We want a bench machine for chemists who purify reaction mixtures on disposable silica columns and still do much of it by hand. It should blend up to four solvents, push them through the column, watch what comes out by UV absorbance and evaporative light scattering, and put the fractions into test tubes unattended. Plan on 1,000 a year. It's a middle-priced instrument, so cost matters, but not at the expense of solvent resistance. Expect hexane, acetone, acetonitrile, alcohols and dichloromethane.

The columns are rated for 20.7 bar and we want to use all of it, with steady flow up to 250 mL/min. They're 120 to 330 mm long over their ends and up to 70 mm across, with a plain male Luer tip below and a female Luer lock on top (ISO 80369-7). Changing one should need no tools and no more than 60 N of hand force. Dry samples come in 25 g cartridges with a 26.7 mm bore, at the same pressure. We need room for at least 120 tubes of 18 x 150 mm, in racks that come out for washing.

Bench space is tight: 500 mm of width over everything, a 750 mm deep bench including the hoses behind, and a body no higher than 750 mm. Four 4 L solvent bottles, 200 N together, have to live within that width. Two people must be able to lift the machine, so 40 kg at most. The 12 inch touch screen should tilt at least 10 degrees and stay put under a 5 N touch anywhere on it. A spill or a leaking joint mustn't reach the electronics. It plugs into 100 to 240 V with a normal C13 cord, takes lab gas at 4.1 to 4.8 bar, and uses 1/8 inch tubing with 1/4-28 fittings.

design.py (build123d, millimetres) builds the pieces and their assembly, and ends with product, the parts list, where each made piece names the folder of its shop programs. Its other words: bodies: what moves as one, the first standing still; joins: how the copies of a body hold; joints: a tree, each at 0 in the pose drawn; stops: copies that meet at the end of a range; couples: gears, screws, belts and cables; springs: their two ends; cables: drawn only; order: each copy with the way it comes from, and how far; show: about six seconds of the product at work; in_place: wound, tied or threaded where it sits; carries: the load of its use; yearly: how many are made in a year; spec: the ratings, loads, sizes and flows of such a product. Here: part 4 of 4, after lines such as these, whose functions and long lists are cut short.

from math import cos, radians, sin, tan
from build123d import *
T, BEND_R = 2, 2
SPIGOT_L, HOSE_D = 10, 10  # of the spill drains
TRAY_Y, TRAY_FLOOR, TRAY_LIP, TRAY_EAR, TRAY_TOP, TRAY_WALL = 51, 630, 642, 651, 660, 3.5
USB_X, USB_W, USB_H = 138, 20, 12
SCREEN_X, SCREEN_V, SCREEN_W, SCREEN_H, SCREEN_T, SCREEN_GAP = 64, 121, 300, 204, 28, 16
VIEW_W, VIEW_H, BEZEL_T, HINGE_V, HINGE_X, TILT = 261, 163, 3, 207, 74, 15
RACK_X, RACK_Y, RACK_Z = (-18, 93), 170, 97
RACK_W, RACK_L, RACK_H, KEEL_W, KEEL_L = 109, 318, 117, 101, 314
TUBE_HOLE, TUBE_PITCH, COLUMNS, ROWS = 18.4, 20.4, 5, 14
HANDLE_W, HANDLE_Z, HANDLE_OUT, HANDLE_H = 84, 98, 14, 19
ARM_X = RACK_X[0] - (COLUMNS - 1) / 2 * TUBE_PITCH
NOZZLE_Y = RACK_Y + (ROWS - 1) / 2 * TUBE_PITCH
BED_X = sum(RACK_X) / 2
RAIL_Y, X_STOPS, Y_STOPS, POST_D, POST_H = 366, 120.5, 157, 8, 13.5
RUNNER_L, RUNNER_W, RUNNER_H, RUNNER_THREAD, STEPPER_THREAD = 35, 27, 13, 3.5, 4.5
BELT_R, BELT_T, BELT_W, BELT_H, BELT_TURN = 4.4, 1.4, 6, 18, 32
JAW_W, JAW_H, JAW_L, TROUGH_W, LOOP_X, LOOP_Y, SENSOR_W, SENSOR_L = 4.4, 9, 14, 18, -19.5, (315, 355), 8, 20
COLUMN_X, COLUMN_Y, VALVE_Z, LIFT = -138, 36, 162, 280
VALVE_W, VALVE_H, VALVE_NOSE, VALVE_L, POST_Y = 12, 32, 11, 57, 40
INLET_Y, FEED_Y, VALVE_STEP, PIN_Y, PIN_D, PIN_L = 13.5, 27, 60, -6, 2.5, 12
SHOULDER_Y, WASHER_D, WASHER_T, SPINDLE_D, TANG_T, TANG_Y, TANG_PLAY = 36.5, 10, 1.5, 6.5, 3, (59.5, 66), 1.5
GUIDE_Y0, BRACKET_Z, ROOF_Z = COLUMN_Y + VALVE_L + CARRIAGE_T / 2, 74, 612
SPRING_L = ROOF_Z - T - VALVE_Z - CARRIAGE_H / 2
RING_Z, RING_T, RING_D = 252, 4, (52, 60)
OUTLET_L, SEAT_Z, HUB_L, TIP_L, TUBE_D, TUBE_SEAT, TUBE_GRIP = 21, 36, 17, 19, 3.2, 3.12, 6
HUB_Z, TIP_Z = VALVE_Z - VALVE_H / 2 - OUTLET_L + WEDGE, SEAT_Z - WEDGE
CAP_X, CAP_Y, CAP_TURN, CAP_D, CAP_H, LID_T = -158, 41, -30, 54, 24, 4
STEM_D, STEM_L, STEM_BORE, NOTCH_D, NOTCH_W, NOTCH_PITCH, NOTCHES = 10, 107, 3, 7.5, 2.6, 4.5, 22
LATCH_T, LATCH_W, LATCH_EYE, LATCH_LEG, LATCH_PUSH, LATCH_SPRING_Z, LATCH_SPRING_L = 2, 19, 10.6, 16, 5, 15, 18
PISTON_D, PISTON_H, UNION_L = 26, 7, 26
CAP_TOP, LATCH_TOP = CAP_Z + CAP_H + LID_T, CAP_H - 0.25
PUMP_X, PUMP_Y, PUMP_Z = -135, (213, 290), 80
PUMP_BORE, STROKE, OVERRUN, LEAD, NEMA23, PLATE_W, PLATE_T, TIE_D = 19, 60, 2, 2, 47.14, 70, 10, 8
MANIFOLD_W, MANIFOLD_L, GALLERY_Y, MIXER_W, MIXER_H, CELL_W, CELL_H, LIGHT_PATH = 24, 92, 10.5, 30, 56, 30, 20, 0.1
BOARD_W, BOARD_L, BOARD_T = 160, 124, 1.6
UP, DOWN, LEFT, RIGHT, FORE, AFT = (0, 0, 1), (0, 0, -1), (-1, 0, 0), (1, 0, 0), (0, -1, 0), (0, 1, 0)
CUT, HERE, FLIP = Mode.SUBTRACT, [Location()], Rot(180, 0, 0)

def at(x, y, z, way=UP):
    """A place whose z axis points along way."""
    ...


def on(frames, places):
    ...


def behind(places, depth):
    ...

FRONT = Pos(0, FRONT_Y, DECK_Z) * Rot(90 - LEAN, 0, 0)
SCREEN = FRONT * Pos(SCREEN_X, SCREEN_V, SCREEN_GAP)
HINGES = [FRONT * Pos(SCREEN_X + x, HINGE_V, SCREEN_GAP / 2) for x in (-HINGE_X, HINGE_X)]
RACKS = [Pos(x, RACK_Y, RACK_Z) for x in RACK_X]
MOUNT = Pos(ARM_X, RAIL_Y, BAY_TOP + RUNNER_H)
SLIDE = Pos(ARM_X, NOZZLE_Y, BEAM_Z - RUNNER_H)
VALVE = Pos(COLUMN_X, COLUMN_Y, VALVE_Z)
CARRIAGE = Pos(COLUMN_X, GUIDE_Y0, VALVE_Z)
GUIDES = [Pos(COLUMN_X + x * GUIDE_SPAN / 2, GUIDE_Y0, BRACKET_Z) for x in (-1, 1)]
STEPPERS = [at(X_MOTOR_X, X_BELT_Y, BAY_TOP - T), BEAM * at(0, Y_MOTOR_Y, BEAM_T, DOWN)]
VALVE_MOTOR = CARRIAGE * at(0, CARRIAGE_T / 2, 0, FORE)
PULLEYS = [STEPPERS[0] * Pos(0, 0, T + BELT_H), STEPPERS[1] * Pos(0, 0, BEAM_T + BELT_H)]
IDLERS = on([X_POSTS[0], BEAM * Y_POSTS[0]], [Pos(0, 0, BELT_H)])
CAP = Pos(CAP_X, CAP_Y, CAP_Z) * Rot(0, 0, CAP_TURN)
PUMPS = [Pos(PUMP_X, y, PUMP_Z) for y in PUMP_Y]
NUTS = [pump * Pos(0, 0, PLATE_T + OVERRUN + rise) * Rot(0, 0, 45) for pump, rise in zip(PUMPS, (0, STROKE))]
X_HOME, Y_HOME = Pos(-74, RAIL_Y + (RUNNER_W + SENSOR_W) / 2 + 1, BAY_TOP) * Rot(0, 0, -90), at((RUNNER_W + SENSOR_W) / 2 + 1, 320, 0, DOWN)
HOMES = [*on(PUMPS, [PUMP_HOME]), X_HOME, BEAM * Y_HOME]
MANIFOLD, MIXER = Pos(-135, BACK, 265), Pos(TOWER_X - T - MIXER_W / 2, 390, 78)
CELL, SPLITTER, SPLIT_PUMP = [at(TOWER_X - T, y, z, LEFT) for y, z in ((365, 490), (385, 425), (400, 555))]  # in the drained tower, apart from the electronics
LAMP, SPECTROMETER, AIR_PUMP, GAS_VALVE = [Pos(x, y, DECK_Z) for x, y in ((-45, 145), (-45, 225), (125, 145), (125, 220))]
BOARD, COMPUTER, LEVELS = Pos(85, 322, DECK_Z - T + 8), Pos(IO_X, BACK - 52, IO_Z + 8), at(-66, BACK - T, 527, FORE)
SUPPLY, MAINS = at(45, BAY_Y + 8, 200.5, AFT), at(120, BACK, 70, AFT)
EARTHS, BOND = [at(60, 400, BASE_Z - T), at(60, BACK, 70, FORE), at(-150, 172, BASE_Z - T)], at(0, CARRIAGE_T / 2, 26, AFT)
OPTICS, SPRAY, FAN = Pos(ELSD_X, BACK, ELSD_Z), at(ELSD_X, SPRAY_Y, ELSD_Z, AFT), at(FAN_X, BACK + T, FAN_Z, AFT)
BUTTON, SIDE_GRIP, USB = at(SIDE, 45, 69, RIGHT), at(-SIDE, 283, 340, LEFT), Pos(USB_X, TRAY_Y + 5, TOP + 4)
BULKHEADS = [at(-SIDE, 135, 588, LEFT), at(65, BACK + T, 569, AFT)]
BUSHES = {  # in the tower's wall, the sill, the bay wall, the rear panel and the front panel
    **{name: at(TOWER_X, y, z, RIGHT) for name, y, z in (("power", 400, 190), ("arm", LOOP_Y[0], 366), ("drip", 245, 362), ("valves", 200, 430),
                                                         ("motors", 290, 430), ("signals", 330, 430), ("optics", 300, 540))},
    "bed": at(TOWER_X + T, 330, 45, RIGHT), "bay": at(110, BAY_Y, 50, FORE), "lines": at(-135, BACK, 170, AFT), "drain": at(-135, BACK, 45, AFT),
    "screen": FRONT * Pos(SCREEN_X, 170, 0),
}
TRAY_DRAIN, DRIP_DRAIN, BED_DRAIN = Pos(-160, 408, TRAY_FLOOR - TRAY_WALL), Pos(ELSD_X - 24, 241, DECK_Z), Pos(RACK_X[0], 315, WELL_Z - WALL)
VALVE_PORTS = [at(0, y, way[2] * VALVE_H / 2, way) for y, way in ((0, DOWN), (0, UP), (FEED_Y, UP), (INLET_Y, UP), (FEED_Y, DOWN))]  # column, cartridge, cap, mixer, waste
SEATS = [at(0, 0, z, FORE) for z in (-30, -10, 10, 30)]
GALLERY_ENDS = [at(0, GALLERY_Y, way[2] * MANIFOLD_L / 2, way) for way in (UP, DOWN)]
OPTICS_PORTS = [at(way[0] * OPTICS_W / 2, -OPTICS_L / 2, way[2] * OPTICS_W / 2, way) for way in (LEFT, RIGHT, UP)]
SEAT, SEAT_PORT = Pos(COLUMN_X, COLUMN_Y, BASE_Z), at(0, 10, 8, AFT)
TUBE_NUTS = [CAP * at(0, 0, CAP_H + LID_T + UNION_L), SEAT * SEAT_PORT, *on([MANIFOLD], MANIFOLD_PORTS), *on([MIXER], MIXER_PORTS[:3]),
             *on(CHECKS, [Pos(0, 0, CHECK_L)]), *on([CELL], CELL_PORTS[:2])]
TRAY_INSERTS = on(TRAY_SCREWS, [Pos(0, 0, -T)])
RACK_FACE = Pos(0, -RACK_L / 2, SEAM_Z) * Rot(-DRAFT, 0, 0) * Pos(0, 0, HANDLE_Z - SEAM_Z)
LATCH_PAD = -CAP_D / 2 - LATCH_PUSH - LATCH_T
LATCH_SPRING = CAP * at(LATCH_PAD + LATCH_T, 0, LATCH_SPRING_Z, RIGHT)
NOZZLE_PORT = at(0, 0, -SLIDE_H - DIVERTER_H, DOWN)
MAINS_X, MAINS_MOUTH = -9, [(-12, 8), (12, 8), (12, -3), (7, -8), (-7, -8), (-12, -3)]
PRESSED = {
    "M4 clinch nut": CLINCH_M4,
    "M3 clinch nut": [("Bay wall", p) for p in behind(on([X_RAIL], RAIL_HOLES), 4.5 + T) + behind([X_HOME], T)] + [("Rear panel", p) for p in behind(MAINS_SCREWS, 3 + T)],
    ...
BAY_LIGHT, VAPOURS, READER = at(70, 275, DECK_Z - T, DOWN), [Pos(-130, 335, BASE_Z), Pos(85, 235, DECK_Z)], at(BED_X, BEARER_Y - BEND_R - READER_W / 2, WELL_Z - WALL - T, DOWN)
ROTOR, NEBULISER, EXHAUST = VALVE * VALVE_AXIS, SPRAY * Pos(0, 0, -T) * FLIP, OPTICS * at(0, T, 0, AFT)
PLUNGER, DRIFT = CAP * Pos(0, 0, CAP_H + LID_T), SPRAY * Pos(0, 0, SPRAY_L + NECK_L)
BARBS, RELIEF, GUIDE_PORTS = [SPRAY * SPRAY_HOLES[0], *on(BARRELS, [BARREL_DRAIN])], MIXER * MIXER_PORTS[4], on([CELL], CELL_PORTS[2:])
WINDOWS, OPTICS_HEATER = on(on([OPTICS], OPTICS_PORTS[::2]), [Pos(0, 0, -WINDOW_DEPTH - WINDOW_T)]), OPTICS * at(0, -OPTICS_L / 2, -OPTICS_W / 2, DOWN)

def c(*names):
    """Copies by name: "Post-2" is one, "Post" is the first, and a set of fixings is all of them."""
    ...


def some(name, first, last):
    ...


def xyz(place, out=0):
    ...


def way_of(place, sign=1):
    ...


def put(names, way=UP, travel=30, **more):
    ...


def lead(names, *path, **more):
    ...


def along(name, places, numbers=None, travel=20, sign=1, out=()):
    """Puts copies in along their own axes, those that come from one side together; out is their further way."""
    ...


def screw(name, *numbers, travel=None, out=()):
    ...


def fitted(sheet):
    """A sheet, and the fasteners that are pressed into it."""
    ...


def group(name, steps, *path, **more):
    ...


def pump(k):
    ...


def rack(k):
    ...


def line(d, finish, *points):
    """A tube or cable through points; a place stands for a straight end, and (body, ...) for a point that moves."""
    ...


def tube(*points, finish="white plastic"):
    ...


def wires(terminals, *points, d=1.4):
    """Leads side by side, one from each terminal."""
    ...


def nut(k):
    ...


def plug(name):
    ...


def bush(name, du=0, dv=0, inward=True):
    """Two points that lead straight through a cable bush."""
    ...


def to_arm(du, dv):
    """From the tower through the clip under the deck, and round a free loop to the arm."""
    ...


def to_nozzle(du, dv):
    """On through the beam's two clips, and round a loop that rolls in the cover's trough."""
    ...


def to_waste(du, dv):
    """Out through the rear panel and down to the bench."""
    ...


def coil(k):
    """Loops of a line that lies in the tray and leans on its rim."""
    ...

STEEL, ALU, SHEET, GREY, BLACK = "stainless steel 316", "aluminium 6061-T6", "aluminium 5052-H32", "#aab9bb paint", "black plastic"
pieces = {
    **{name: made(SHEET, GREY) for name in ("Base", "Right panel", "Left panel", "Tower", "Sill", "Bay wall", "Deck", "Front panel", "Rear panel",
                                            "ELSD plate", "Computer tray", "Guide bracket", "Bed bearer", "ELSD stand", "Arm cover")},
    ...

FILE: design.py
for name, piece in pieces.items():
    if "bought" not in piece:
        piece["folder"] = name.lower().replace(" ", "_")

X_LIMIT, Y_LIMIT = [stops - (POST_D + RUNNER_L) / 2 for stops in (X_STOPS, Y_STOPS)]
X_RANGE = [round(BED_X + x - ARM_X, 2) for x in (-X_LIMIT, X_LIMIT)]
Y_RANGE = [round(RACK_Y + y - NOZZLE_Y, 2) for y in (-Y_LIMIT, Y_LIMIT)]
DEGREES, BAR = 360 / BELT_TURN, 20.7
PLUNGE = RING_Z - CAP_TOP + STEM_L
CLAMP = c("Carriage", *some("Ball bush", 1, 4), "Valve body", "Valve screw", "Valve motor", "Valve motor screw", "Thrust washer", "Valve seat", "Seat pin", *some("Valve nut", 1, 3),
          "Luer port", "Luer outlet", "Ring post", "Support ring", "Ring screw", "Earth terminal-4", "Bond screw")
VALVE_PARTS = c("Valve rotor", "Valve coupling", "Valve shaft", "Shaft screw-3")
ARM = c("Arm beam", "Arm cover", "Arm cap", "Arm mount", "X runner", "Y rail", "Post-4", "Post-5", "Stepper motor-2", "Idler race-2", "Y belt", "Y rail screw",
        "Y motor screw", "Idler screw-2", "Stop screw-3", "Mount screw", "Beam screw", "Cover screw", "Belt clamp-1", "X belt screw", "Line clip-1", "Line clip-2",
        "Home sensor-4", "Sensor screw-4")
NOZZLE = c("Nozzle slide", "Y runner", "Diverter valve", "Nozzle", "Earth clip", "Belt clamp-2", "Y belt screw", "Slide screw", "Diverter screw")
LATCH_WAY, PISTON_RANGES = way_of(LATCH_SPRING), {1: (-OVERRUN, STROKE + OVERRUN), 2: (-STROKE - OVERRUN, OVERRUN)}
MOTORS = {axis: [f"Pulley-{k}", f"Stepper shaft-{k}", f"Shaft screw-{k}"] for k, axis in ((1, "x motor"), (2, "y motor"))}


def joint(name, kind, parent, place, axis, limits=None, **more):
    return {"name": name, "type": kind, "on": parent, "moves": name, "at": xyz(place), "axis": list(axis), **({"range": limits} if limits else {}), **more}


def act(name, moves, travel, grip, place, by, curve):
    return {"act": name, "joint": moves, "from": 0, "to": travel, "grip": f"{grip}-1", "at": xyz(place), "hold": "Base-1", "by": by, "curve": curve, "source": "worked"}


product = {
    "name": "Automated flash chromatography system with ELSD",
    "yearly": 1000,
    "pieces": pieces,
    "bodies": {
        "frame": ["Base-1"],
        "screen": c("Screen case", "Bezel", "Display", "Moving leaf-1", "Moving leaf-2", "Screen screw", "Bezel screw"),
        "button": c("Power button"),
        **{f"rack {k}": [f"Rack {part}-{k}" for part in ("top", "shelf", "base", "handle", "tag")] for k in (1, 2)},
        "arm": ARM,
        "nozzle": NOZZLE,
        **MOTORS,
        "x idler": ["Idler-1"], "y idler": ["Idler-2"],
        "clamp": CLAMP + c("Cap body", "Cap lid", "Lid screw", "Ear stop"),
        "valve": VALVE_PARTS,
        "latch": c("Latch"),
        "plunger": c("Plunger stem", "Plunger head", "Plunger seal", "Plunger O-ring", "Plunger union", "Stem O-ring-1", "Stem O-ring-2", "Tube nut-1"),
        "bypass": c("Bypass hub", "Bypass tube", "Bypass tip"),
        **{f"pump {k}": [f"Lead screw-{k}"] for k in (1, 2)},
        **{f"piston {k}": [f"{part}-{k}" for part in ("Drive nut", "Ball nut", "Piston", "Piston seal", "Piston O-ring")] for k in (1, 2)},
    },

    "joins": [
        # The chassis is spot welded, the racks ultrasonically
        *[[*c(a, b), "weld"] for a, b in (("Sill", "Base"), ("Bed bearer", "Base"), ("Tower", "Sill"), ("Guide bracket", "Tower"), ("Guide bracket", "Base"), ("Bay wall", "Base"),
                                          ("Bay wall", "Tower"), ("Right panel", "Base"), ("Right panel", "Bay wall"), ("Deck", "Tower"), ("Deck", "Right panel"),
                                          ("Front panel", "Deck"), ("Front panel", "Right panel"))],
        *[[f"Rack {a}-{k}", f"Rack {b}-{k}", "weld"] for k in (1, 2) for a, b in (("shelf", "base"), ("top", "base"), ("handle", "top"), ("tag", "base"))],
        # Cable bushes, line clips and side grip snap in by barbs that aren't drawn, and the mains plug holds by its contacts
        *[[f"{name}-{k}", f"{sheet}-1", "press"] for name, seats in PRESSED.items() for k, (sheet, _) in enumerate(seats, 1)],
        *[[*c(a, b), "press"] for a, b in (("Side grip", "Left panel"), ("Mains plug", "Mains inlet"), ("Bypass tube", "Bypass hub"), ("Bypass tube", "Bypass tip"),
                                           ("Valve seat", "Valve body"), ("Seat pin", "Valve body"), ("Line clip-1", "Arm beam"), ("Line clip-2", "Arm beam"), ("Line clip-3", "Deck"),
                                           *[(copy, "Carriage") for copy in some("Ball bush", 1, 4)], *[(copy, "Manifold") for copy in some("Gallery plug", 1, 2)],
                                           *[(f"{a}-{k}", f"{b}-{k}") for a, b in (("Wiper", "Barrel"), ("Buffer", "Guide rod")) for k in (1, 2)])],
        *[[insert, "Tray-1", "press"] for insert in some("Tray insert", 1, 4)],  # knurled and heat-set
        *[[*c(a, b), "snap"] for a, b in (("Plunger seal", "Plunger head"), ("Piston seal-1", "Piston-1"), ("Piston seal-2", "Piston-2"))],
        *[[f"Light guide-{k}", f"Guide nut-{k}", "crimp"] for k in (1, 2)],
        ["Earth clip-1", "Nozzle-1", "clamp"],
        *[[*c(a, b), "glue"] for a, b in (("Display", "Bezel"), ("Arm cap", "Arm cover"), ("Heater", "Drift tube"), ("Bay light", "Deck"), ("Vapour sensor-1", "Base"),
                                          ("Vapour sensor-2", "Deck"), ("Optics heater", "Optics block"), ("Tag reader", "Bed bearer"),
                                          *[(foot, "Base") for foot in some("Foot", 1, 4)], *[(bumper, "Front panel") for bumper in some("Bumper", 1, 2)])],
        *[["Rack bed-1", support, "rests"] for support in c("Sill", "Base", "Bed bearer")],
        ["Cap body-1", "Support ring-1", "rests"],  # parked; in use it is lifted off and stands on a cartridge
    ],
    "joints": [
        joint("screen", "hinge", "frame", HINGES[0], LEFT, [0, TILT], holds_by=["Fixed leaf-1", "Moving leaf-1"]),
        joint("button", "slide", "frame", BUTTON, LEFT, [0, 1.5]),
        *[joint(f"rack {k}", "slide", "frame", RACKS[k - 1], FORE, [0, 330], comes_out=True) for k in (1, 2)],
        joint("x motor", "hinge", "frame", PULLEYS[0], UP, [x * DEGREES for x in X_RANGE]),
        joint("x idler", "hinge", "frame", IDLERS[0], UP),
        joint("arm", "slide", "frame", MOUNT, RIGHT, X_RANGE),
        joint("y motor", "hinge", "arm", PULLEYS[1], UP, [y * DEGREES for y in Y_RANGE]),
        joint("y idler", "hinge", "arm", IDLERS[1], UP),
        joint("nozzle", "slide", "arm", SLIDE, AFT, Y_RANGE),
        joint("clamp", "slide", "frame", CARRIAGE, UP, [0, LIFT]),  # with no column or bypass it sinks 3 further, to the buffers
        joint("valve", "hinge", "clamp", ROTOR, AFT),
        joint("latch", "slide", "clamp", CAP * Pos(0, 0, CAP_H - 1), LATCH_WAY, [0, LATCH_PUSH]),
        # Off the ring the plunger goes on to its last notch
        joint("plunger", "slide", "clamp", PLUNGER, UP, [0, PLUNGE], after={"latch": LATCH_PUSH}, holds_by=["Latch-1", "Plunger stem-1"]),
        # The bypass is wedged between the two Luer tapers by the clamp; once that is lifted, a hand takes it right out
        joint("bypass", "slide", "frame", Pos(COLUMN_X, COLUMN_Y, SEAT_Z), UP, [0, 20], after={"clamp": 20}, holds_by="hand"),
        *[joint(f"pump {k}", "hinge", "frame", PUMPS[k - 1], DOWN, [z * 360 / LEAD for z in span]) for k, span in PISTON_RANGES.items()],
        *[joint(f"piston {k}", "slide", "frame", NUTS[k - 1], UP, span) for k, span in PISTON_RANGES.items()],
    ],
    # Arm, nozzle and pistons find home at their sensors, and work clear of their stops
    "stops": [{"joint": name, "at": value, "between": c(a, b)} for name, value, a, b in (
        ("screen", 0, "Screen case", "Bumper"), ("screen", TILT, "Screen case", "Tray"), ("button", 1.5, "Power button", "Power switch"),
        ("rack 1", 0, "Rack base-1", "Rack bed"), ("rack 2", 0, "Rack base-2", "Rack bed"),
        ("arm", X_RANGE[0], "X runner", "Post-2"), ("arm", X_RANGE[1], "X runner", "Post-3"),
        ("nozzle", Y_RANGE[0], "Y runner", "Post-4"), ("nozzle", Y_RANGE[1], "Y runner", "Post-5"),
        ("clamp", 0, "Luer outlet", "Bypass hub"), ("clamp", LIFT, "Carriage", "Stop rod"),
        ("bypass", 0, "Bypass tip", "Column seat"), ("bypass", 20, "Bypass hub", "Luer outlet"),
        ("latch", 0, "Latch", "Plunger stem"), ("latch", LATCH_PUSH, "Latch", "Cap body"),
        ("plunger", 0, "Plunger union", "Cap lid"), ("plunger", PLUNGE, "Plunger head", "Support ring"),
        *[(f"piston {k}", end, f"Drive nut-{k}", f"{plate} plate-{k}") for k, span in PISTON_RANGES.items() for end, plate in zip(span, ("Motor", "Barrel"))])],
    "couples": [
        *[{"follows": f"{axis} idler", "drive": f"{axis} motor", "between": [f"Idler-{k}", f"Pulley-{k}"], "belt": f"{axis.upper()} belt-1"} for k, axis in ((1, "x"), (2, "y"))],
        # Mount and slide each hold one strand of their belt in a toothed clamp
        {"follows": "arm", "drive": "x motor", "ratio": 1 / DEGREES, "between": ["Belt clamp-1", "Pulley-1"], "belt": "X belt-1"},
        {"follows": "nozzle", "drive": "y motor", "ratio": 1 / DEGREES, "between": ["Belt clamp-2", "Pulley-2"], "belt": "Y belt-1"},
        *[{"follows": f"piston {k}", "drive": f"pump {k}", "ratio": LEAD / 360, "between": [f"Ball nut-{k}", f"Lead screw-{k}"]} for k in (1, 2)],
    ],
    "springs": [
        *[{"copy": f"Clamp spring-{k}", "from": ["frame", xyz(guide, ROOF_Z - T - BRACKET_Z)], "to": ["clamp", xyz(guide, ROOF_Z - T - BRACKET_Z - SPRING_L)]} for k, guide in enumerate(GUIDES, 1)],
        {"copy": "Rotor spring-1", "from": ["clamp", xyz(ROTOR, VALVE_L - WASHER_T)], "to": ["valve", xyz(ROTOR, SHOULDER_Y)]},
        {"copy": "Latch spring-1", "from": ["clamp", xyz(LATCH_SPRING, LATCH_SPRING_L)], "to": ["latch", xyz(LATCH_SPRING)]},
    ],
    "cables": [
        # Solvent lines, the level sensor's five dip lines in one sleeve, and spare leads, coiled in the tray; then the path from the manifold to the nozzle.
        # Bought valves and units take their lines, and drains meet, by fittings that aren't drawn
        *[tube(nut(3 + k), (-125 + 9 * k, 505 - 4 * k, 330 + 20 * k), (-110 + 12 * k, 470, 620), (-60 + 15 * k, 428, 680), *coil(k), finish=finish)
          for k, finish in enumerate((BLACK, "white plastic", BLACK, "#8f93a8 plastic"))],
        line(5, BLACK, LEVELS * Pos(0, 5, 36), (-72, 330, 542), *bush("optics", 4, 4), (-150, 345, 470), (-140, 375, 230), *bush("lines", 0, -4, False), (-100, 490, 260),
             (-70, 470, 620), (0, 430, 690), *coil(5)[:7]),
        *[line(d, BLACK, (20 + 14 * k, 150, TRAY_FLOOR + d / 2), *coil(k)[4:], *coil(k + 1)[2:4], (60, 110 + 5 * k, TRAY_FLOOR + d / 2)) for k, d in ((4, 6), (6, 4))],
        tube(nut(7), (-176, 448, 240), (-152, 458, 185), *bush("lines", -5, 2), (-152, 370, 230), (-154, 320, 345), (-148, 225, 352), nut(12)),
        tube(nut(8), (-95, 448, 240), (-120, 458, 185), *bush("lines", 5, 2), (-128, 365, 230), (-140, 325, 335), (-136, 296, 350), nut(14)),
        tube(nut(13), (-122, 245, 345), (-110, 335, 300), (-112, 335, 120), nut(9)),
        tube(nut(15), (-124, 320, 338), (-120, 342, 280), (-118, 342, 135), nut(10)),
        tube(nut(11), (-164, 372, 135), (-160, 345, 290), (-156, 300, 372), (-152, 160, 360), ("clamp", (-149, 108, 240)), ("clamp", (-142, 84, 236)), ("clamp", (-146, 70, 228)),
             ("clamp", VALVE * VALVE_PORTS[3] * Pos(0, 0, 10))),
        tube(("clamp", VALVE * VALVE_PORTS[2] * Pos(0, 0, 10)), ("clamp", (-130, 73, 208)), ("clamp", (-134, 85, 214)), ("clamp", (-129, 108, 222)), (-130, 170, 380), (-140, 175, 560),
             BULKHEADS[0] * Pos(0, 0, -12) * FLIP),
        tube(("plunger", nut(1)), ("plunger", (CAP_X, CAP_Y + 6, 385)), (-181, 68, 435), (-191, 92, 466), (-205, 130, 540), BULKHEADS[0] * Pos(0, 0, 10), finish=BLACK),
        tube(nut(2), (-138, 123, 21), (-118, 155, 50), (-107, 163, 130), (-107, 165, 400), (-125, 290, 480), nut(17)),
        tube(nut(18), (-111, 414, 465), SPLITTER * at(12, 0, 11, RIGHT)),
        tube(SPLITTER * at(0, -12, 11, FORE), (-132, 392, 470), SPLIT_PUMP * at(0, 15, 35, AFT)),
        tube(SPLIT_PUMP * at(-15, 0, 35, LEFT), (-132, 320, 545), *bush("optics", -4, 3, False), (-30, 230, 545), (15, 125, 530), NEBULISER * Pos(0, 0, 24)),
        tube(SPLITTER * at(-12, 0, 11, LEFT), (-124, 345, 400), *to_nozzle(-1.8, -2), ("nozzle", SLIDE * at(-7, -2, -25, LEFT))),
        # Waste from the diverter, the injection valve, the relief valve and the spray chamber
        tube((-145, 540, 2.5), *to_waste(0, 0)[2::-1], (-118, 360, 220), (-126, 335, 350), *to_nozzle(1.8, -2), ("nozzle", SLIDE * at(-7, -8, -25, LEFT))),
        tube(("clamp", VALVE * VALVE_PORTS[4] * Pos(0, 0, 10)), ("clamp", (-128, 68, 128)), ("clamp", (-125, 72, 175)), ("clamp", (-134, 84, 200)), ("clamp", (-125, 108, 207)),
             (-116, 168, 350), (-118, 280, 385), (-134, 350, 330), (-134, 385, 200), *to_waste(4, -2)),
        tube(RELIEF * at(0, 6, 22, AFT), (-150, 378, 80), (-150, 368, 120), *to_waste(1, 5)),
        line(5, "white plastic", BARBS[0] * Pos(0, 0, 11), (5, 204, 465), *bush("valves", 0, 4), (-142, 260, 405), (-146, 360, 330), (-144, 385, 200), *to_waste(-5, -1)),
        # Spills from the top tray, the drip tray, the rack bed and the pumps' seals leave by one drain
        line(HOSE_D, "clear", TRAY_DRAIN * FLIP * Pos(0, 0, SPIGOT_L), (-160, 408, 330), (-160, 408, 130), (-148, 402, 58), *bush("drain", inward=False), (-120, 540, HOSE_D / 2)),
        line(HOSE_D, "clear", DRIP_DRAIN * FLIP * Pos(0, 0, SPIGOT_L), (-20, 244, 364), *bush("drip"), (-134, 275, 360), (-156, 350, 352), (-160, 402, 330)),
        line(HOSE_D, "clear", BED_DRAIN * FLIP * Pos(0, 0, SPIGOT_L), (-40, 324, 52), *bush("bed"), (-138, 355, 45), (-146, 400, 52)),
        *[line(5, "white plastic", barb * Pos(0, 0, 11), (-174, y + 14, 186), (-174, 345, 135 + y / 10), (-163, 404, 110 + y / 10)) for barb, y in zip(BARBS[1:], PUMP_Y)],
        # Air and gas
        tube(AIR_PUMP * at(-20, 30, 28, AFT), (80, 192, 440), *bush("valves", -3, -4), (-112, 335, 385), (-106, 350, 300), (-106, 352, 60), (-112, 378, 22), nut(16)),
        tube(BULKHEADS[1] * Pos(0, 0, -12) * FLIP, (100, 395, 540), (125, 270, 450), GAS_VALVE * at(0, 15, 30, AFT)),
        tube(GAS_VALVE * at(0, -15, 30, FORE), (118, 186, 445), (80, 170, 520), NEBULISER * at(17, 0, 10, RIGHT)),
        tube(BULKHEADS[1] * Pos(0, 0, 10), (65, 475, 600), (60, 460, 690), (55, 410, 690)),
        line(14, "clear", EXHAUST * at(0, 42, 36, AFT), (25, 475, 380), (0, 500, 60), (-20, 560, 7)),
        # Optical fibres
        line(2.5, "blue plastic", LAMP * Pos(0, 0, 45), (-55, 230, 520), *bush("optics", 0, -4), (-122, 335, 555), GUIDE_PORTS[0] * Pos(0, 0, 18)),
        line(2.5, "blue plastic", SPECTROMETER * at(0, 32, 20, AFT), (-55, 310, 422), *bush("signals", 3, 4), (-120, 352, 432), GUIDE_PORTS[1] * Pos(0, 0, 18)),
        # Mains, earth and 24 V; the clamp and the nozzle are earthed against static
        line(6.5, BLACK, MAINS * Pos(MAINS_X, 0, 45), (122, 496, 60), (140, 512, 32), (158, 520, 3.3)),
        *wires(on([MAINS], behind([Pos(2, 0), Pos(10, 0)], 30)), (110, 380, 100), SUPPLY * at(60, 57, 16, AFT), d=2.4),
        line(2.4, "green plastic", MAINS * Pos(-10, 0, -30) * FLIP, (90, 392, 70), EARTHS[1] * at(4, 0, T + 0.9, RIGHT)),
        line(2.4, "green plastic", MAINS * Pos(-13, 0, -30) * FLIP, (85, 390, 40), EARTHS[0] * at(4, 0, T + 0.9, RIGHT)),
        line(2.4, "green plastic", SUPPLY * at(45, 57, 16, AFT), (60, 380, 60), EARTHS[0] * at(0, -4, T + 0.9, FORE)),
        line(1.4, "green plastic", EARTHS[2] * at(-4, 0, T + 0.9, LEFT), (-168, 168, 60), (-168, 165, 300), (-150, 150, 340), ("clamp", (-140, 124, 225)), ("clamp", CARRIAGE * BOND * at(0, -4, 0.4, FORE))),
        line(1.4, "green plastic", EARTHS[2] * at(4, 0, T + 0.9, RIGHT), (-112, 170, 50), (-104, 170, 300), (-120, 285, 380), *to_nozzle(-2.8, 2),
             ("nozzle", (ARM_X - 8, NOZZLE_Y - 18, 301)), ("nozzle", (ARM_X - 3, NOZZLE_Y - 16, 294)), ("nozzle", SLIDE * NOZZLE_PORT * at(-3.2, 3.2, 3, AFT))),
        *wires(plug("supply"), (0, 345, 420), *bush("signals", -3, -3), (-114, 355, 330), (-112, 385, 215), *bush("power", -4, 4, False), SUPPLY * at(-102, 0, 16, LEFT), d=2.4),
        # Motors, valves and sensors
        *[cable for k, name in enumerate("AB") for cable in (
            *wires(plug(f"pump {name}"), (10, 330 + 4 * k, 425), *bush("motors", 0, -5 + 3 * k), (-108, 251 + 81 * k, 330), (-108, 251 + 81 * k, 90), PUMPS[k] * at(0, 28.5, -15, AFT)),
            *wires(plug(f"home {name}"), (-20, 300, 424), *bush("motors", -3, 2 * k), (-114, 252 + 81 * k, 330), (-118, 254 + 79 * k, 120), HOMES[k] * at(0, -SENSOR_L / 2, 4, FORE)))],
        *wires(plug("x motor"), (10, 345, 430), *bush("signals", 2, -4), (-108, 362, 300), (-110, 388, 215), *bush("power", 0, 5, False), (60, 405, 262), STEPPERS[0] * at(-21, 0, -15, LEFT)),
        *wires(plug("y motor"), (10, 325, 434), *bush("motors", 4, 2), (-122, 305, 395), *to_arm(1, 2), ("arm", STEPPERS[1] * at(0, 21, -15, AFT))),
        *wires(plug("home x"), (60, 300, 432), *bush("motors", 4, -3), (-120, 308, 392), *bush("arm", 5, 0, False), (-90, 345, 360), (-93, 378, 325), X_HOME * at(0, -SENSOR_L / 2, 4, FORE)),
        *wires(plug("home y"), (60, 304, 436), *bush("motors", 1, 5), (-124, 304, 395), *to_arm(0, 2), ("arm", (ARM_X + 30, 356, 345)), ("arm", (ARM_X + 20, 345, 336)),
               ("arm", HOMES[3] * at(0, -SENSOR_L / 2, 4, FORE))),
        *wires(plug("diverter"), (20, 280, 424), *bush("motors", -1, 1), (-122, 300, 392), *to_nozzle(1, 2), ("nozzle", SLIDE * at(-7, 6, -18, LEFT))),
        *wires(plug("valve motor"), (60, 275, 440), (-30, 210, 440), *bush("valves", 4, -1), (-135, 172, 380), ("clamp", (-138, 160, 230)), ("clamp", VALVE_MOTOR * at(0, 21, -40, AFT))),
        *wires(plug("encoder"), (60, 270, 444), (-30, 206, 444), *bush("valves", -4, 0), (-130, 174, 385), ("clamp", (-133, 169, 230)), ("clamp", VALVE_MOTOR * at(0, 21, -52, AFT))),
        *wires(plug("gas valve"), (150, 255, 440), GAS_VALVE * Pos(0, 0, 40)),
        *wires(plug("split pump"), (70, 300, 470), (-30, 300, 520), *bush("optics", -4, -3), (-128, 345, 575), SPLIT_PUMP * at(-15, 0, 15, LEFT)),
        *[cable for k, seat in enumerate(SEATS) for cable in wires(plug("inlets")[2 * k:2 * k + 2], (0, 300, 415 + 3 * k), *bush("signals", 2 * k - 3, 0), (-132, 362, 360), MANIFOLD * seat * Pos(0, 0, 34))],
        *wires(plug("pressure"), (-20, 310, 420), *bush("signals", -5, 2), (-113, 375, 260), MIXER * Pos(0, 0, MIXER_H + 44)),
        *wires(plug("tower vapour"), (-20, 320, 424), *bush("signals", -2, 3), (-142, 340, 250), (-146, 338, 70), VAPOURS[0] * Pos(-10, 0, 16)),
        *wires(plug("deck vapour"), (125, 290, 425), VAPOURS[1] * Pos(0, 0, 16)),
        *wires(plug("levels"), (-30, 325, 425), (-80, 335, 470), LEVELS * Pos(0, -6, 36)),
        *wires(plug("button"), (40, 305, 428), *bush("signals", 5, 0), (-110, 370, 280), (-112, 392, 215), *bush("power", 4, -3, False), (40, 385, 80), *bush("bay", 3, 0, False),
               (138, 280, 52), (135, 70, 62), BUTTON * Pos(0, 0, -24) * FLIP),
        *wires(plug("light"), (20, 276, 430), *bush("motors", -5, -3), (-120, 298, 392), *bush("arm", -5, 0, False), (-50, 295, 376), BAY_LIGHT * at(-80, 0, 1.5, LEFT)),
        *wires(plug("air pump"), (78, 205, 420), AIR_PUMP * at(-15, 30, 15, AFT)),
        *wires(plug("lamp"), (20, 262, 430), (-5, 185, 432), LAMP * at(30, 20, 30, RIGHT)),
        *wires(plug("heater"), (90, 266, 480), DRIFT * at(15, 0, 20, RIGHT)),
        *wires(plug("optics heater"), (110, 320, 470), (70, 390, 495), OPTICS_HEATER * at(15, 0, 1, RIGHT)),
        *wires(plug("fan"), (0, 290, 470), (-35, 385, 555), FAN * Pos(-8, 0, 2) * FLIP),
        *wires(plug("optics")[4:], (-15, 312, 480), (-35, 385, 522), OPTICS * OPTICS_PORTS[0] * Pos(0, 0, 28)),
        *wires(plug("optics")[:4], (-5, 310, 540), (20, 390, 585), OPTICS * OPTICS_PORTS[2] * Pos(0, 0, 22)),
        *wires(plug("computer"), (110, 300, 475), COMPUTER * Pos(50, -38, BOARD_T)),
        line(4, BLACK, COMPUTER * Pos(-45, -38, BOARD_T), (-45, 300, 470), SPECTROMETER * Pos(0, 15, 32)),
        line(4, BLACK, COMPUTER * Pos(-52, -30, BOARD_T), (-72, 335, 468), *bush("signals", 0, -5), (-118, 378, 280), (-116, 395, 210), *bush("power", -3, -4, False), (30, 380, 70),
             *bush("bay", -4, 0, False), (136, 280, 56), (134, 244, 74), READER * at(75, 0, 2.5, RIGHT)),
        line(4, BLACK, COMPUTER * Pos(40, -38, BOARD_T), (110, 240, 570), (USB_X, 100, 608), USB * at(0, 20, 4, AFT)),
        line(6, BLACK, COMPUTER * Pos(45, -25, BOARD_T), (75, 300, 490), (75, 140, 545), bush("screen")[1], ("screen", BUSHES["screen"] * Pos(0, 0, SCREEN_GAP + 17) * FLIP)),
    ],
    "order": [
        *fitted("Base"), *put("Sill, Bed bearer"), *group("tower", fitted("Tower"), (0, 0, 100)), *lead("Guide bracket", (0, 0, 3), (0, 30, 0), (-100, 0, 0)),
        *group("bay wall", fitted("Bay wall"), (0, 0, 1), (300, 0, 0)), *group("deck", fitted("Deck") + put("Line clip-3", DOWN), (300, 0, 0)), *put("Front panel", FORE, 100),
        *group("right panel", fitted("Right panel"), (60, 0, 0)), *put("Foot-1, Foot-2, Foot-3, Foot-4", DOWN), *put("Bumper-1, Bumper-2", FORE),
        *lead("Toothed washer", (0, 0, 40), (0, 60, 0)), *lead("Earth terminal", (0, 0, 40), (0, 60, 0)), *screw("Earth nut", 1, travel=40, out=[(0, 60, 0)]),
        *[step for part in ("Toothed washer-3", "Earth terminal-3") for step in lead(part, (0, 0, 40), (-60, 0, 0))], *screw("Earth nut", 3, travel=40, out=[(-60, 0, 0)]),
        *[step for numbers, out in (((1,), (0, 100, 0)), ((2, 3), (0, -340, 0)), ((4, 5, 6, 7, 12), (0, 0, 220)), ((8,), (0, 0, 80)))
          for step in along("Cable bush", list(BUSHES.values()), numbers, 45, out=[out])], *lead("Cable bush-9", (0, -20, 0), (0, 0, 80), (100, 0, 0)),
        *put("Power switch, Power button", RIGHT),
        *screw("Button nut", travel=26, out=[(0, 0, 80), (0, -80, 0)]), *put("Fascia", FORE), *screw("Fascia screw", out=[(0, 0, 100), (0, -60, 0)]),
        *lead("Tag reader", (0, 0, -5), (0, -30, 0), (0, 0, 80), (0, -260, 0)), *put("Vapour sensor-1", LEFT, 80),
        *lead("Home sensor-3", (0, 0, 10), (0, -400, 0)), *screw("Sensor screw", 3, out=[(0, -400, 0)]),
        *lead("Stepper motor-1, Stepper shaft-1", (0, 0, -55), (-30, 0, 0), (0, 90, 0)), *screw("X motor screw", travel=40, out=[(0, -400, 0)]),
        *lead("Pulley-1", (0, 0, 30), (0, -400, 0)), *screw("Shaft screw", 1, out=[(0, -400, 0)]), *lead("Post-1, Post-2, Post-3", (0, 0, 35), (0, -400, 0)),
        *lead("Idler-1, Idler race-1", (0, 0, 10), (0, -400, 0)), *screw("Idler screw", 1, out=[(0, -400, 0)]), *screw("Stop screw", 1, 2, out=[(0, -400, 0)]),
        *group("arm", [
            *put("Arm beam"), *put("Y rail, Y runner", DOWN), *screw("Y rail screw"), *put("Stepper motor-2, Stepper shaft-2", UP, 40), *screw("Y motor screw"),
            *put("Pulley-2", DOWN), *screw("Shaft screw", 2), *put("Post-4, Post-5", DOWN), *put("Idler-2, Idler race-2", DOWN), *screw("Idler screw", 2), *screw("Stop screw", 3),
            {"put": ["Y belt-1"], "in_place": "wound"}, *group("slide", put("Nozzle slide") + put("Belt clamp-2") + screw("Y belt screw"), (0, 0, -30)), *screw("Slide screw"),
            *put("Diverter valve", DOWN), *screw("Diverter screw"), *put("Nozzle", DOWN), *put("Earth clip", DOWN),
            *put("Home sensor-4, Line clip-1", DOWN), *screw("Sensor screw", 4), *put("Line clip-2"),
            *group("mount", put("X rail, X runner") + put("Arm mount") + screw("Mount screw") + put("Belt clamp-1", DOWN) + screw("X belt screw"), (0, 0, -50)), *screw("Beam screw"),
            *put("Arm cover", FORE, 360), *screw("Cover screw"), *put("Arm cap", FORE)], (0, 0, 3), (0, -440, 0)),
        *screw("X rail screw", 1, 2, 3, 4, 5, travel=15, out=[(0, 90, 0)]),
        *lead("X rail screw-6", (0, 0, 15), (0, 90, 0), aside={copy: [60, 0, 0] for copy in ARM + NOZZLE + MOTORS["y motor"] + c("Idler-2")}), {"put": ["X belt-1"], "in_place": "wound"},
        *group("seat", put("Column seat") + put("Tube nut-2", AFT), (0, 0, 30)), *screw("Seat nut"), *lead("Column foot", (0, 0, 25), (0, -100, 0)), *screw("Foot screw"),
        *group("clamp", [
            *put("Carriage"), *put("Ball bush-1, Ball bush-3", DOWN), *put("Ball bush-2, Ball bush-4"),
            *group("valve body", put("Valve body") + put("Valve seat", AFT, 70) + put("Seat pin", DOWN) + put("Valve rotor", AFT, 70) + put("Rotor spring", AFT) + put("Thrust washer", AFT), (0, -30, 0)),
            *screw("Valve screw"), *group("valve motor", put("Valve motor, Valve shaft") + put("Valve coupling", FORE) + screw("Shaft screw", 3), (0, 40, 0)),
            *screw("Valve motor screw"), *put("Earth terminal-4", AFT, 70), *screw("Bond screw", travel=70), *put("Guide rod-1, Guide rod-2", UP, 130), *put("Clamp spring-1, Clamp spring-2", UP, 430),
            *put("Buffer-1, Buffer-2", DOWN, 70)], (0, 90, 0), (-110, 0, 0)),
        *lead("Stop rod", (0, 40, 0), (-80, 0, 0)), *screw("Rod screw", 1, 3, 5), *screw("Rod screw", 2, 4, out=[(0, 9, 0), (-110, 0, 0)]),
        *put("Luer port, Valve nut-1, Valve nut-2"), *put("Luer outlet, Valve nut-3", DOWN),
        *put("Ring post"), *put("Support ring"), *screw("Ring screw"),
        *pump(1), *pump(2), *screw("Pump screw", travel=30, out=[(0, 0, 40), (300, 0, 0)]),
        *group("mixer", put("Mixer") + put("Pressure sensor") + put("Inlet check valve-3", DOWN) + put("Relief valve", LEFT) + along("Tube nut", TUBE_NUTS, (9, 10, 11, 16)), (-100, 0, 0)),
        *screw("Mixer screw", travel=40, out=[(0, 60, 0)]),
        *put("Power supply", AFT, 100), *screw("Supply screw", travel=90),
        *put("UV lamp, Spectrometer, Air pump, Gas valve, Vapour sensor-2, Drive board, Drip tray", UP, 250), *screw("Deck screw"), *screw("Board screw"),
        *put("ELSD stand", UP, 250), *screw("Stand screw"), *put("Bay light", DOWN, 10), *put("Splitter, Split pump", LEFT, 100),
        *group("cell", put("Flow cell") + along("Guide nut", GUIDE_PORTS) + along("Light guide", GUIDE_PORTS, travel=40) + along("Tube nut", TUBE_NUTS, (17, 18)), (-100, 0, 0)), *screw("Wall screw"),
        *group("screen", [*put("Screen case"), *put("Fixed leaf-1, Moving leaf-1", AFT), *put("Fixed leaf-2, Moving leaf-2", AFT), *screw("Screen screw"),
                          *group("bezel", put("Bezel") + put("Display", way_of(FRONT, -1)), [40 * v for v in way_of(FRONT)]), *screw("Bezel screw")], (0, -100, 0)),
        *screw("Hinge screw"),
        *group("left panel", fitted("Left panel") + put("Side grip, Bulkhead union-1", LEFT) + screw("Bulkhead nut", 1), (-60, 0, 0)),
        *screw("Left screw"), *put("Tube peg", LEFT),
        *group("rear panel", [*fitted("Rear panel"), *put("Mains inlet, Cable bush-10, Cable bush-11", AFT, 40), *screw("Mains screw"), *put("Level sensor", FORE), *screw("Level screw"),
                              *put("Toothed washer-2", FORE), *put("Earth terminal-2", FORE), *screw("Earth nut", 2),
                              *group("manifold", put("Manifold") + along("Gallery plug", GALLERY_ENDS) + along("Tube nut", TUBE_NUTS, range(3, 9)), (0, 40, 0)), *screw("Manifold screw"),
                              *along("Inlet O-ring", SEATS), *along("Inlet valve", SEATS)], (0, 60, 0)),
        *screw("Rear screw"), *put("Mains plug", AFT),
        *group("computer", fitted("Computer tray") + put("Computer", FORE) + screw("Computer screw"), (0, 120, 0)),
        *group("ELSD", [*fitted("ELSD plate"), *put("Optics block", FORE), *put("Exhaust bush", AFT), *put("Exhaust elbow", AFT),
                        *along("Window O-ring", WINDOWS), *along("Window", WINDOWS), *put("Laser", LEFT), *put("Light trap", RIGHT), *put("Photodiode"), *put("Optics heater", DOWN),
                        *put("Drift tube", FORE), *put("Heater", FORE, 170), *put("Chamber nut", FORE), *put("Spray chamber", FORE), *screw("Impactor pin"), *put("Drain barb", DOWN),
                        *put("Fan, Bulkhead union-2", AFT), *put("Fan guard", AFT), *screw("Fan screw"), *screw("Bulkhead nut", 2)], (0, 270, 0)),
        *screw("Plate screw"), *lead("Nebuliser", (0, -22, 0), (0, 0, 110)),
        *group("tray", put("Tray") + along("Tray insert", TRAY_INSERTS) + put("USB socket", DOWN) + screw("USB screw"), (0, 0, 40)), *screw("Tray screw"),
        *lead("Rack bed", (0, 0, 25), (0, -360, 0)), *rack(1), *rack(2),
        *group("bypass", put("Bypass tube") + put("Bypass hub") + put("Bypass tip", DOWN), (0, 0, 10), (0, -60, 0), aside={copy: [0, 0, 30] for copy in CLAMP + VALVE_PARTS}),
        *group("cap", [*put("Cap body"), *screw("Ear stop"), *along("Latch spring", [LATCH_SPRING], sign=-1), *put("Latch"), *put("Cap lid"), *screw("Lid screw"),
                       *put("Plunger stem", UP, 130, aside={"Latch-1": [LATCH_PUSH * v for v in LATCH_WAY]}), {"put": some("Stem O-ring", 1, 2), "in_place": "opened"},
                       *put("Plunger head", DOWN), *put("Plunger seal", DOWN), {"put": ["Plunger O-ring-1"], "in_place": "opened"}, *put("Plunger union"), *put("Tube nut-1")],
               (0, 0, 35), (COLUMN_X - CAP_X, COLUMN_Y - CAP_Y, 0), (0, 0, 80)),
    ],
    "show": [
        {"move": {"clamp": 160}, "seconds": 0.8}, {"move": {"clamp": 0}, "seconds": 0.8}, {"light": True, "seconds": 0.4},
        {"move": {"y motor": -(ROWS - 1) * TUBE_PITCH * DEGREES, "valve": VALVE_STEP, "pump 1": STROKE * 360 / LEAD, "pump 2": -STROKE * 360 / LEAD}, "seconds": 1.5},
        {"move": {"x motor": 2 * (BED_X - ARM_X) * DEGREES, "pump 1": 0, "pump 2": 0}, "seconds": 1.5},
        {"move": {"x motor": 0, "y motor": 0, "valve": 0}, "seconds": 1.2},
    ],
    "carries": [{"on": ["Tray-1"], "newtons": 200}, {"on": ["Rack base-1", "Rack base-2"], "newtons": 60}],
    "spec": {
        "size": [None, None, TRAY_TOP], "volts": 230, "watts": 300, "bar": BAR, "range_c": [20, 40], "hot": {"Heater-1": 90, "Optics heater-1": 60},
        "mates": [["Luer outlet-1", "luer male lock"], ["Column seat-1", "luer female"], ["Luer port-1", "luer female lock"], ["Bypass hub-1", "luer female lock"],
                  ["Manifold-1", "1/4-28 port"]],
        "wetted": c("Manifold", "Gallery plug", "Inlet O-ring", "Barrel", "Piston", "Piston seal", "Piston O-ring", "Mixer", "Relief valve", "Valve body", "Valve rotor", "Valve seat",
                    "Luer port", "Luer outlet", "Column seat", "Flow cell", "Light guide", "Splitter", "Split pump", "Nozzle", "Plunger stem", "Plunger head", "Plunger seal",
                    "Plunger O-ring", "Stem O-ring", "Plunger union", "Bypass hub", "Bypass tube", "Bypass tip", "Spray chamber", "Drift tube", "Optics block", "Window",
                    "Window O-ring", "Light trap", "Exhaust bush"),
        "meets": ["water", "ethanol", "methanol", "acetonitrile", "hexane", "ethyl acetate", "acetone", "dichloromethane"],
        "loads": [{"in": copy, "bar": BAR} for copy in c("Barrel", "Mixer", "Valve body", "Plunger stem")],
        # 587 N of pressure and the seals' friction; the motor's torque is that at 530 rev/min, for 300 mL/min
        "work": [{"drive": "pump 1", "by": "motor", "out": "piston 1", "travel": STROKE + 2 * OVERRUN, "newtons": 640, "rated": 400}],
        "flows": [{"of": "solvent", "bar": BAR, "in": xyz(VALVE * VALVE_PORTS[k], 8), "out": xyz(out, 8), "open": {"valve": VALVE_STEP * step}, "shut": {"valve": VALVE_STEP * shut}, "bore": 1.5}
                  for k, out, step, shut in ((3, SEAT * SEAT_PORT, 1, 0), (3, VALVE * VALVE_PORTS[2], 0, 1), (1, SEAT * SEAT_PORT, 0, 1), (3, VALVE * VALVE_PORTS[4], 2, 1))],
        "acts": [
            act("key press", "button", 1.5, "Power button", BUTTON * Pos(0, 0, 3.5), ["the switch's own spring"], [[0, 1.5], [1.2, 3], [1.5, 4]]),
            act("tilt screen", "screen", TILT, "Screen case", SCREEN * Pos(SCREEN_W / 2 - 8, -80, 0),
                [*some("Fixed leaf", 1, 2), *some("Moving leaf", 1, 2), "its weight"], [[0, 16.4], [TILT, 17.5]]),  # the leaves of the two torque hinges
            act("drawer", "rack 1", 330, "Rack handle", RACKS[0] * RACK_FACE * Pos(0, -HANDLE_OUT + 2, -10), ["friction under the weight of 70 tubes"], [[0, 6], [5, 5], [330, 5]]),
            {"act": "tube from hole", "mate": "test tube 18 x 150", "from": 0, "to": RACK_H, "hold": "Rack top-1", "by": ["its weight"], "curve": [[0, 0.4], [RACK_H, 0.4]], "source": "worked"},
            act("spring clamp", "clamp", LIFT, "Valve body", VALVE * Pos(0, 10, 0), ["Clamp spring-1", "Clamp spring-2", "its weight"], [[0, 36], [LIFT, 49]]),
            act("luer slip", "bypass", 20, "Bypass hub", Pos(COLUMN_X, COLUMN_Y, HUB_Z - 12), [c("Bypass tip", "Column seat")], [[0, 0], [0.1, 20], [0.5, 0.1], [20, 0.1]]),
            {"act": "luer lock", "mate": "flash column", "from": 0, "to": 90, "hold": "Luer outlet-1", "by": ["the taper, drawn in by the collar's thread"],
             "curve": [[0, 10], [70, 30], [90, 120]], "source": "worked"},
            act("press the cap's latch", "latch", LATCH_PUSH, "Latch", CAP * Pos(LATCH_PAD, 0, CAP_H - 9), ["Latch spring-1"], [[0, 4], [LATCH_PUSH, 8]]),
            act("slide the cap's plunger", "plunger", PLUNGE, "Plunger union", PLUNGER * Pos(0, 0, UNION_L / 2), ["its weight"], [[0, 1], [PLUNGE, 1]]),
            {"act": "turn the cartridge into its cap", "mate": "25 g sample cartridge", "from": 0, "to": 90, "hold": "Cap body-1", "by": ["friction of the ears in their groove", "their stop"],
             "curve": [[0, 10], [88, 10], [90, 300]], "source": "worked"},
        ],
    },
}
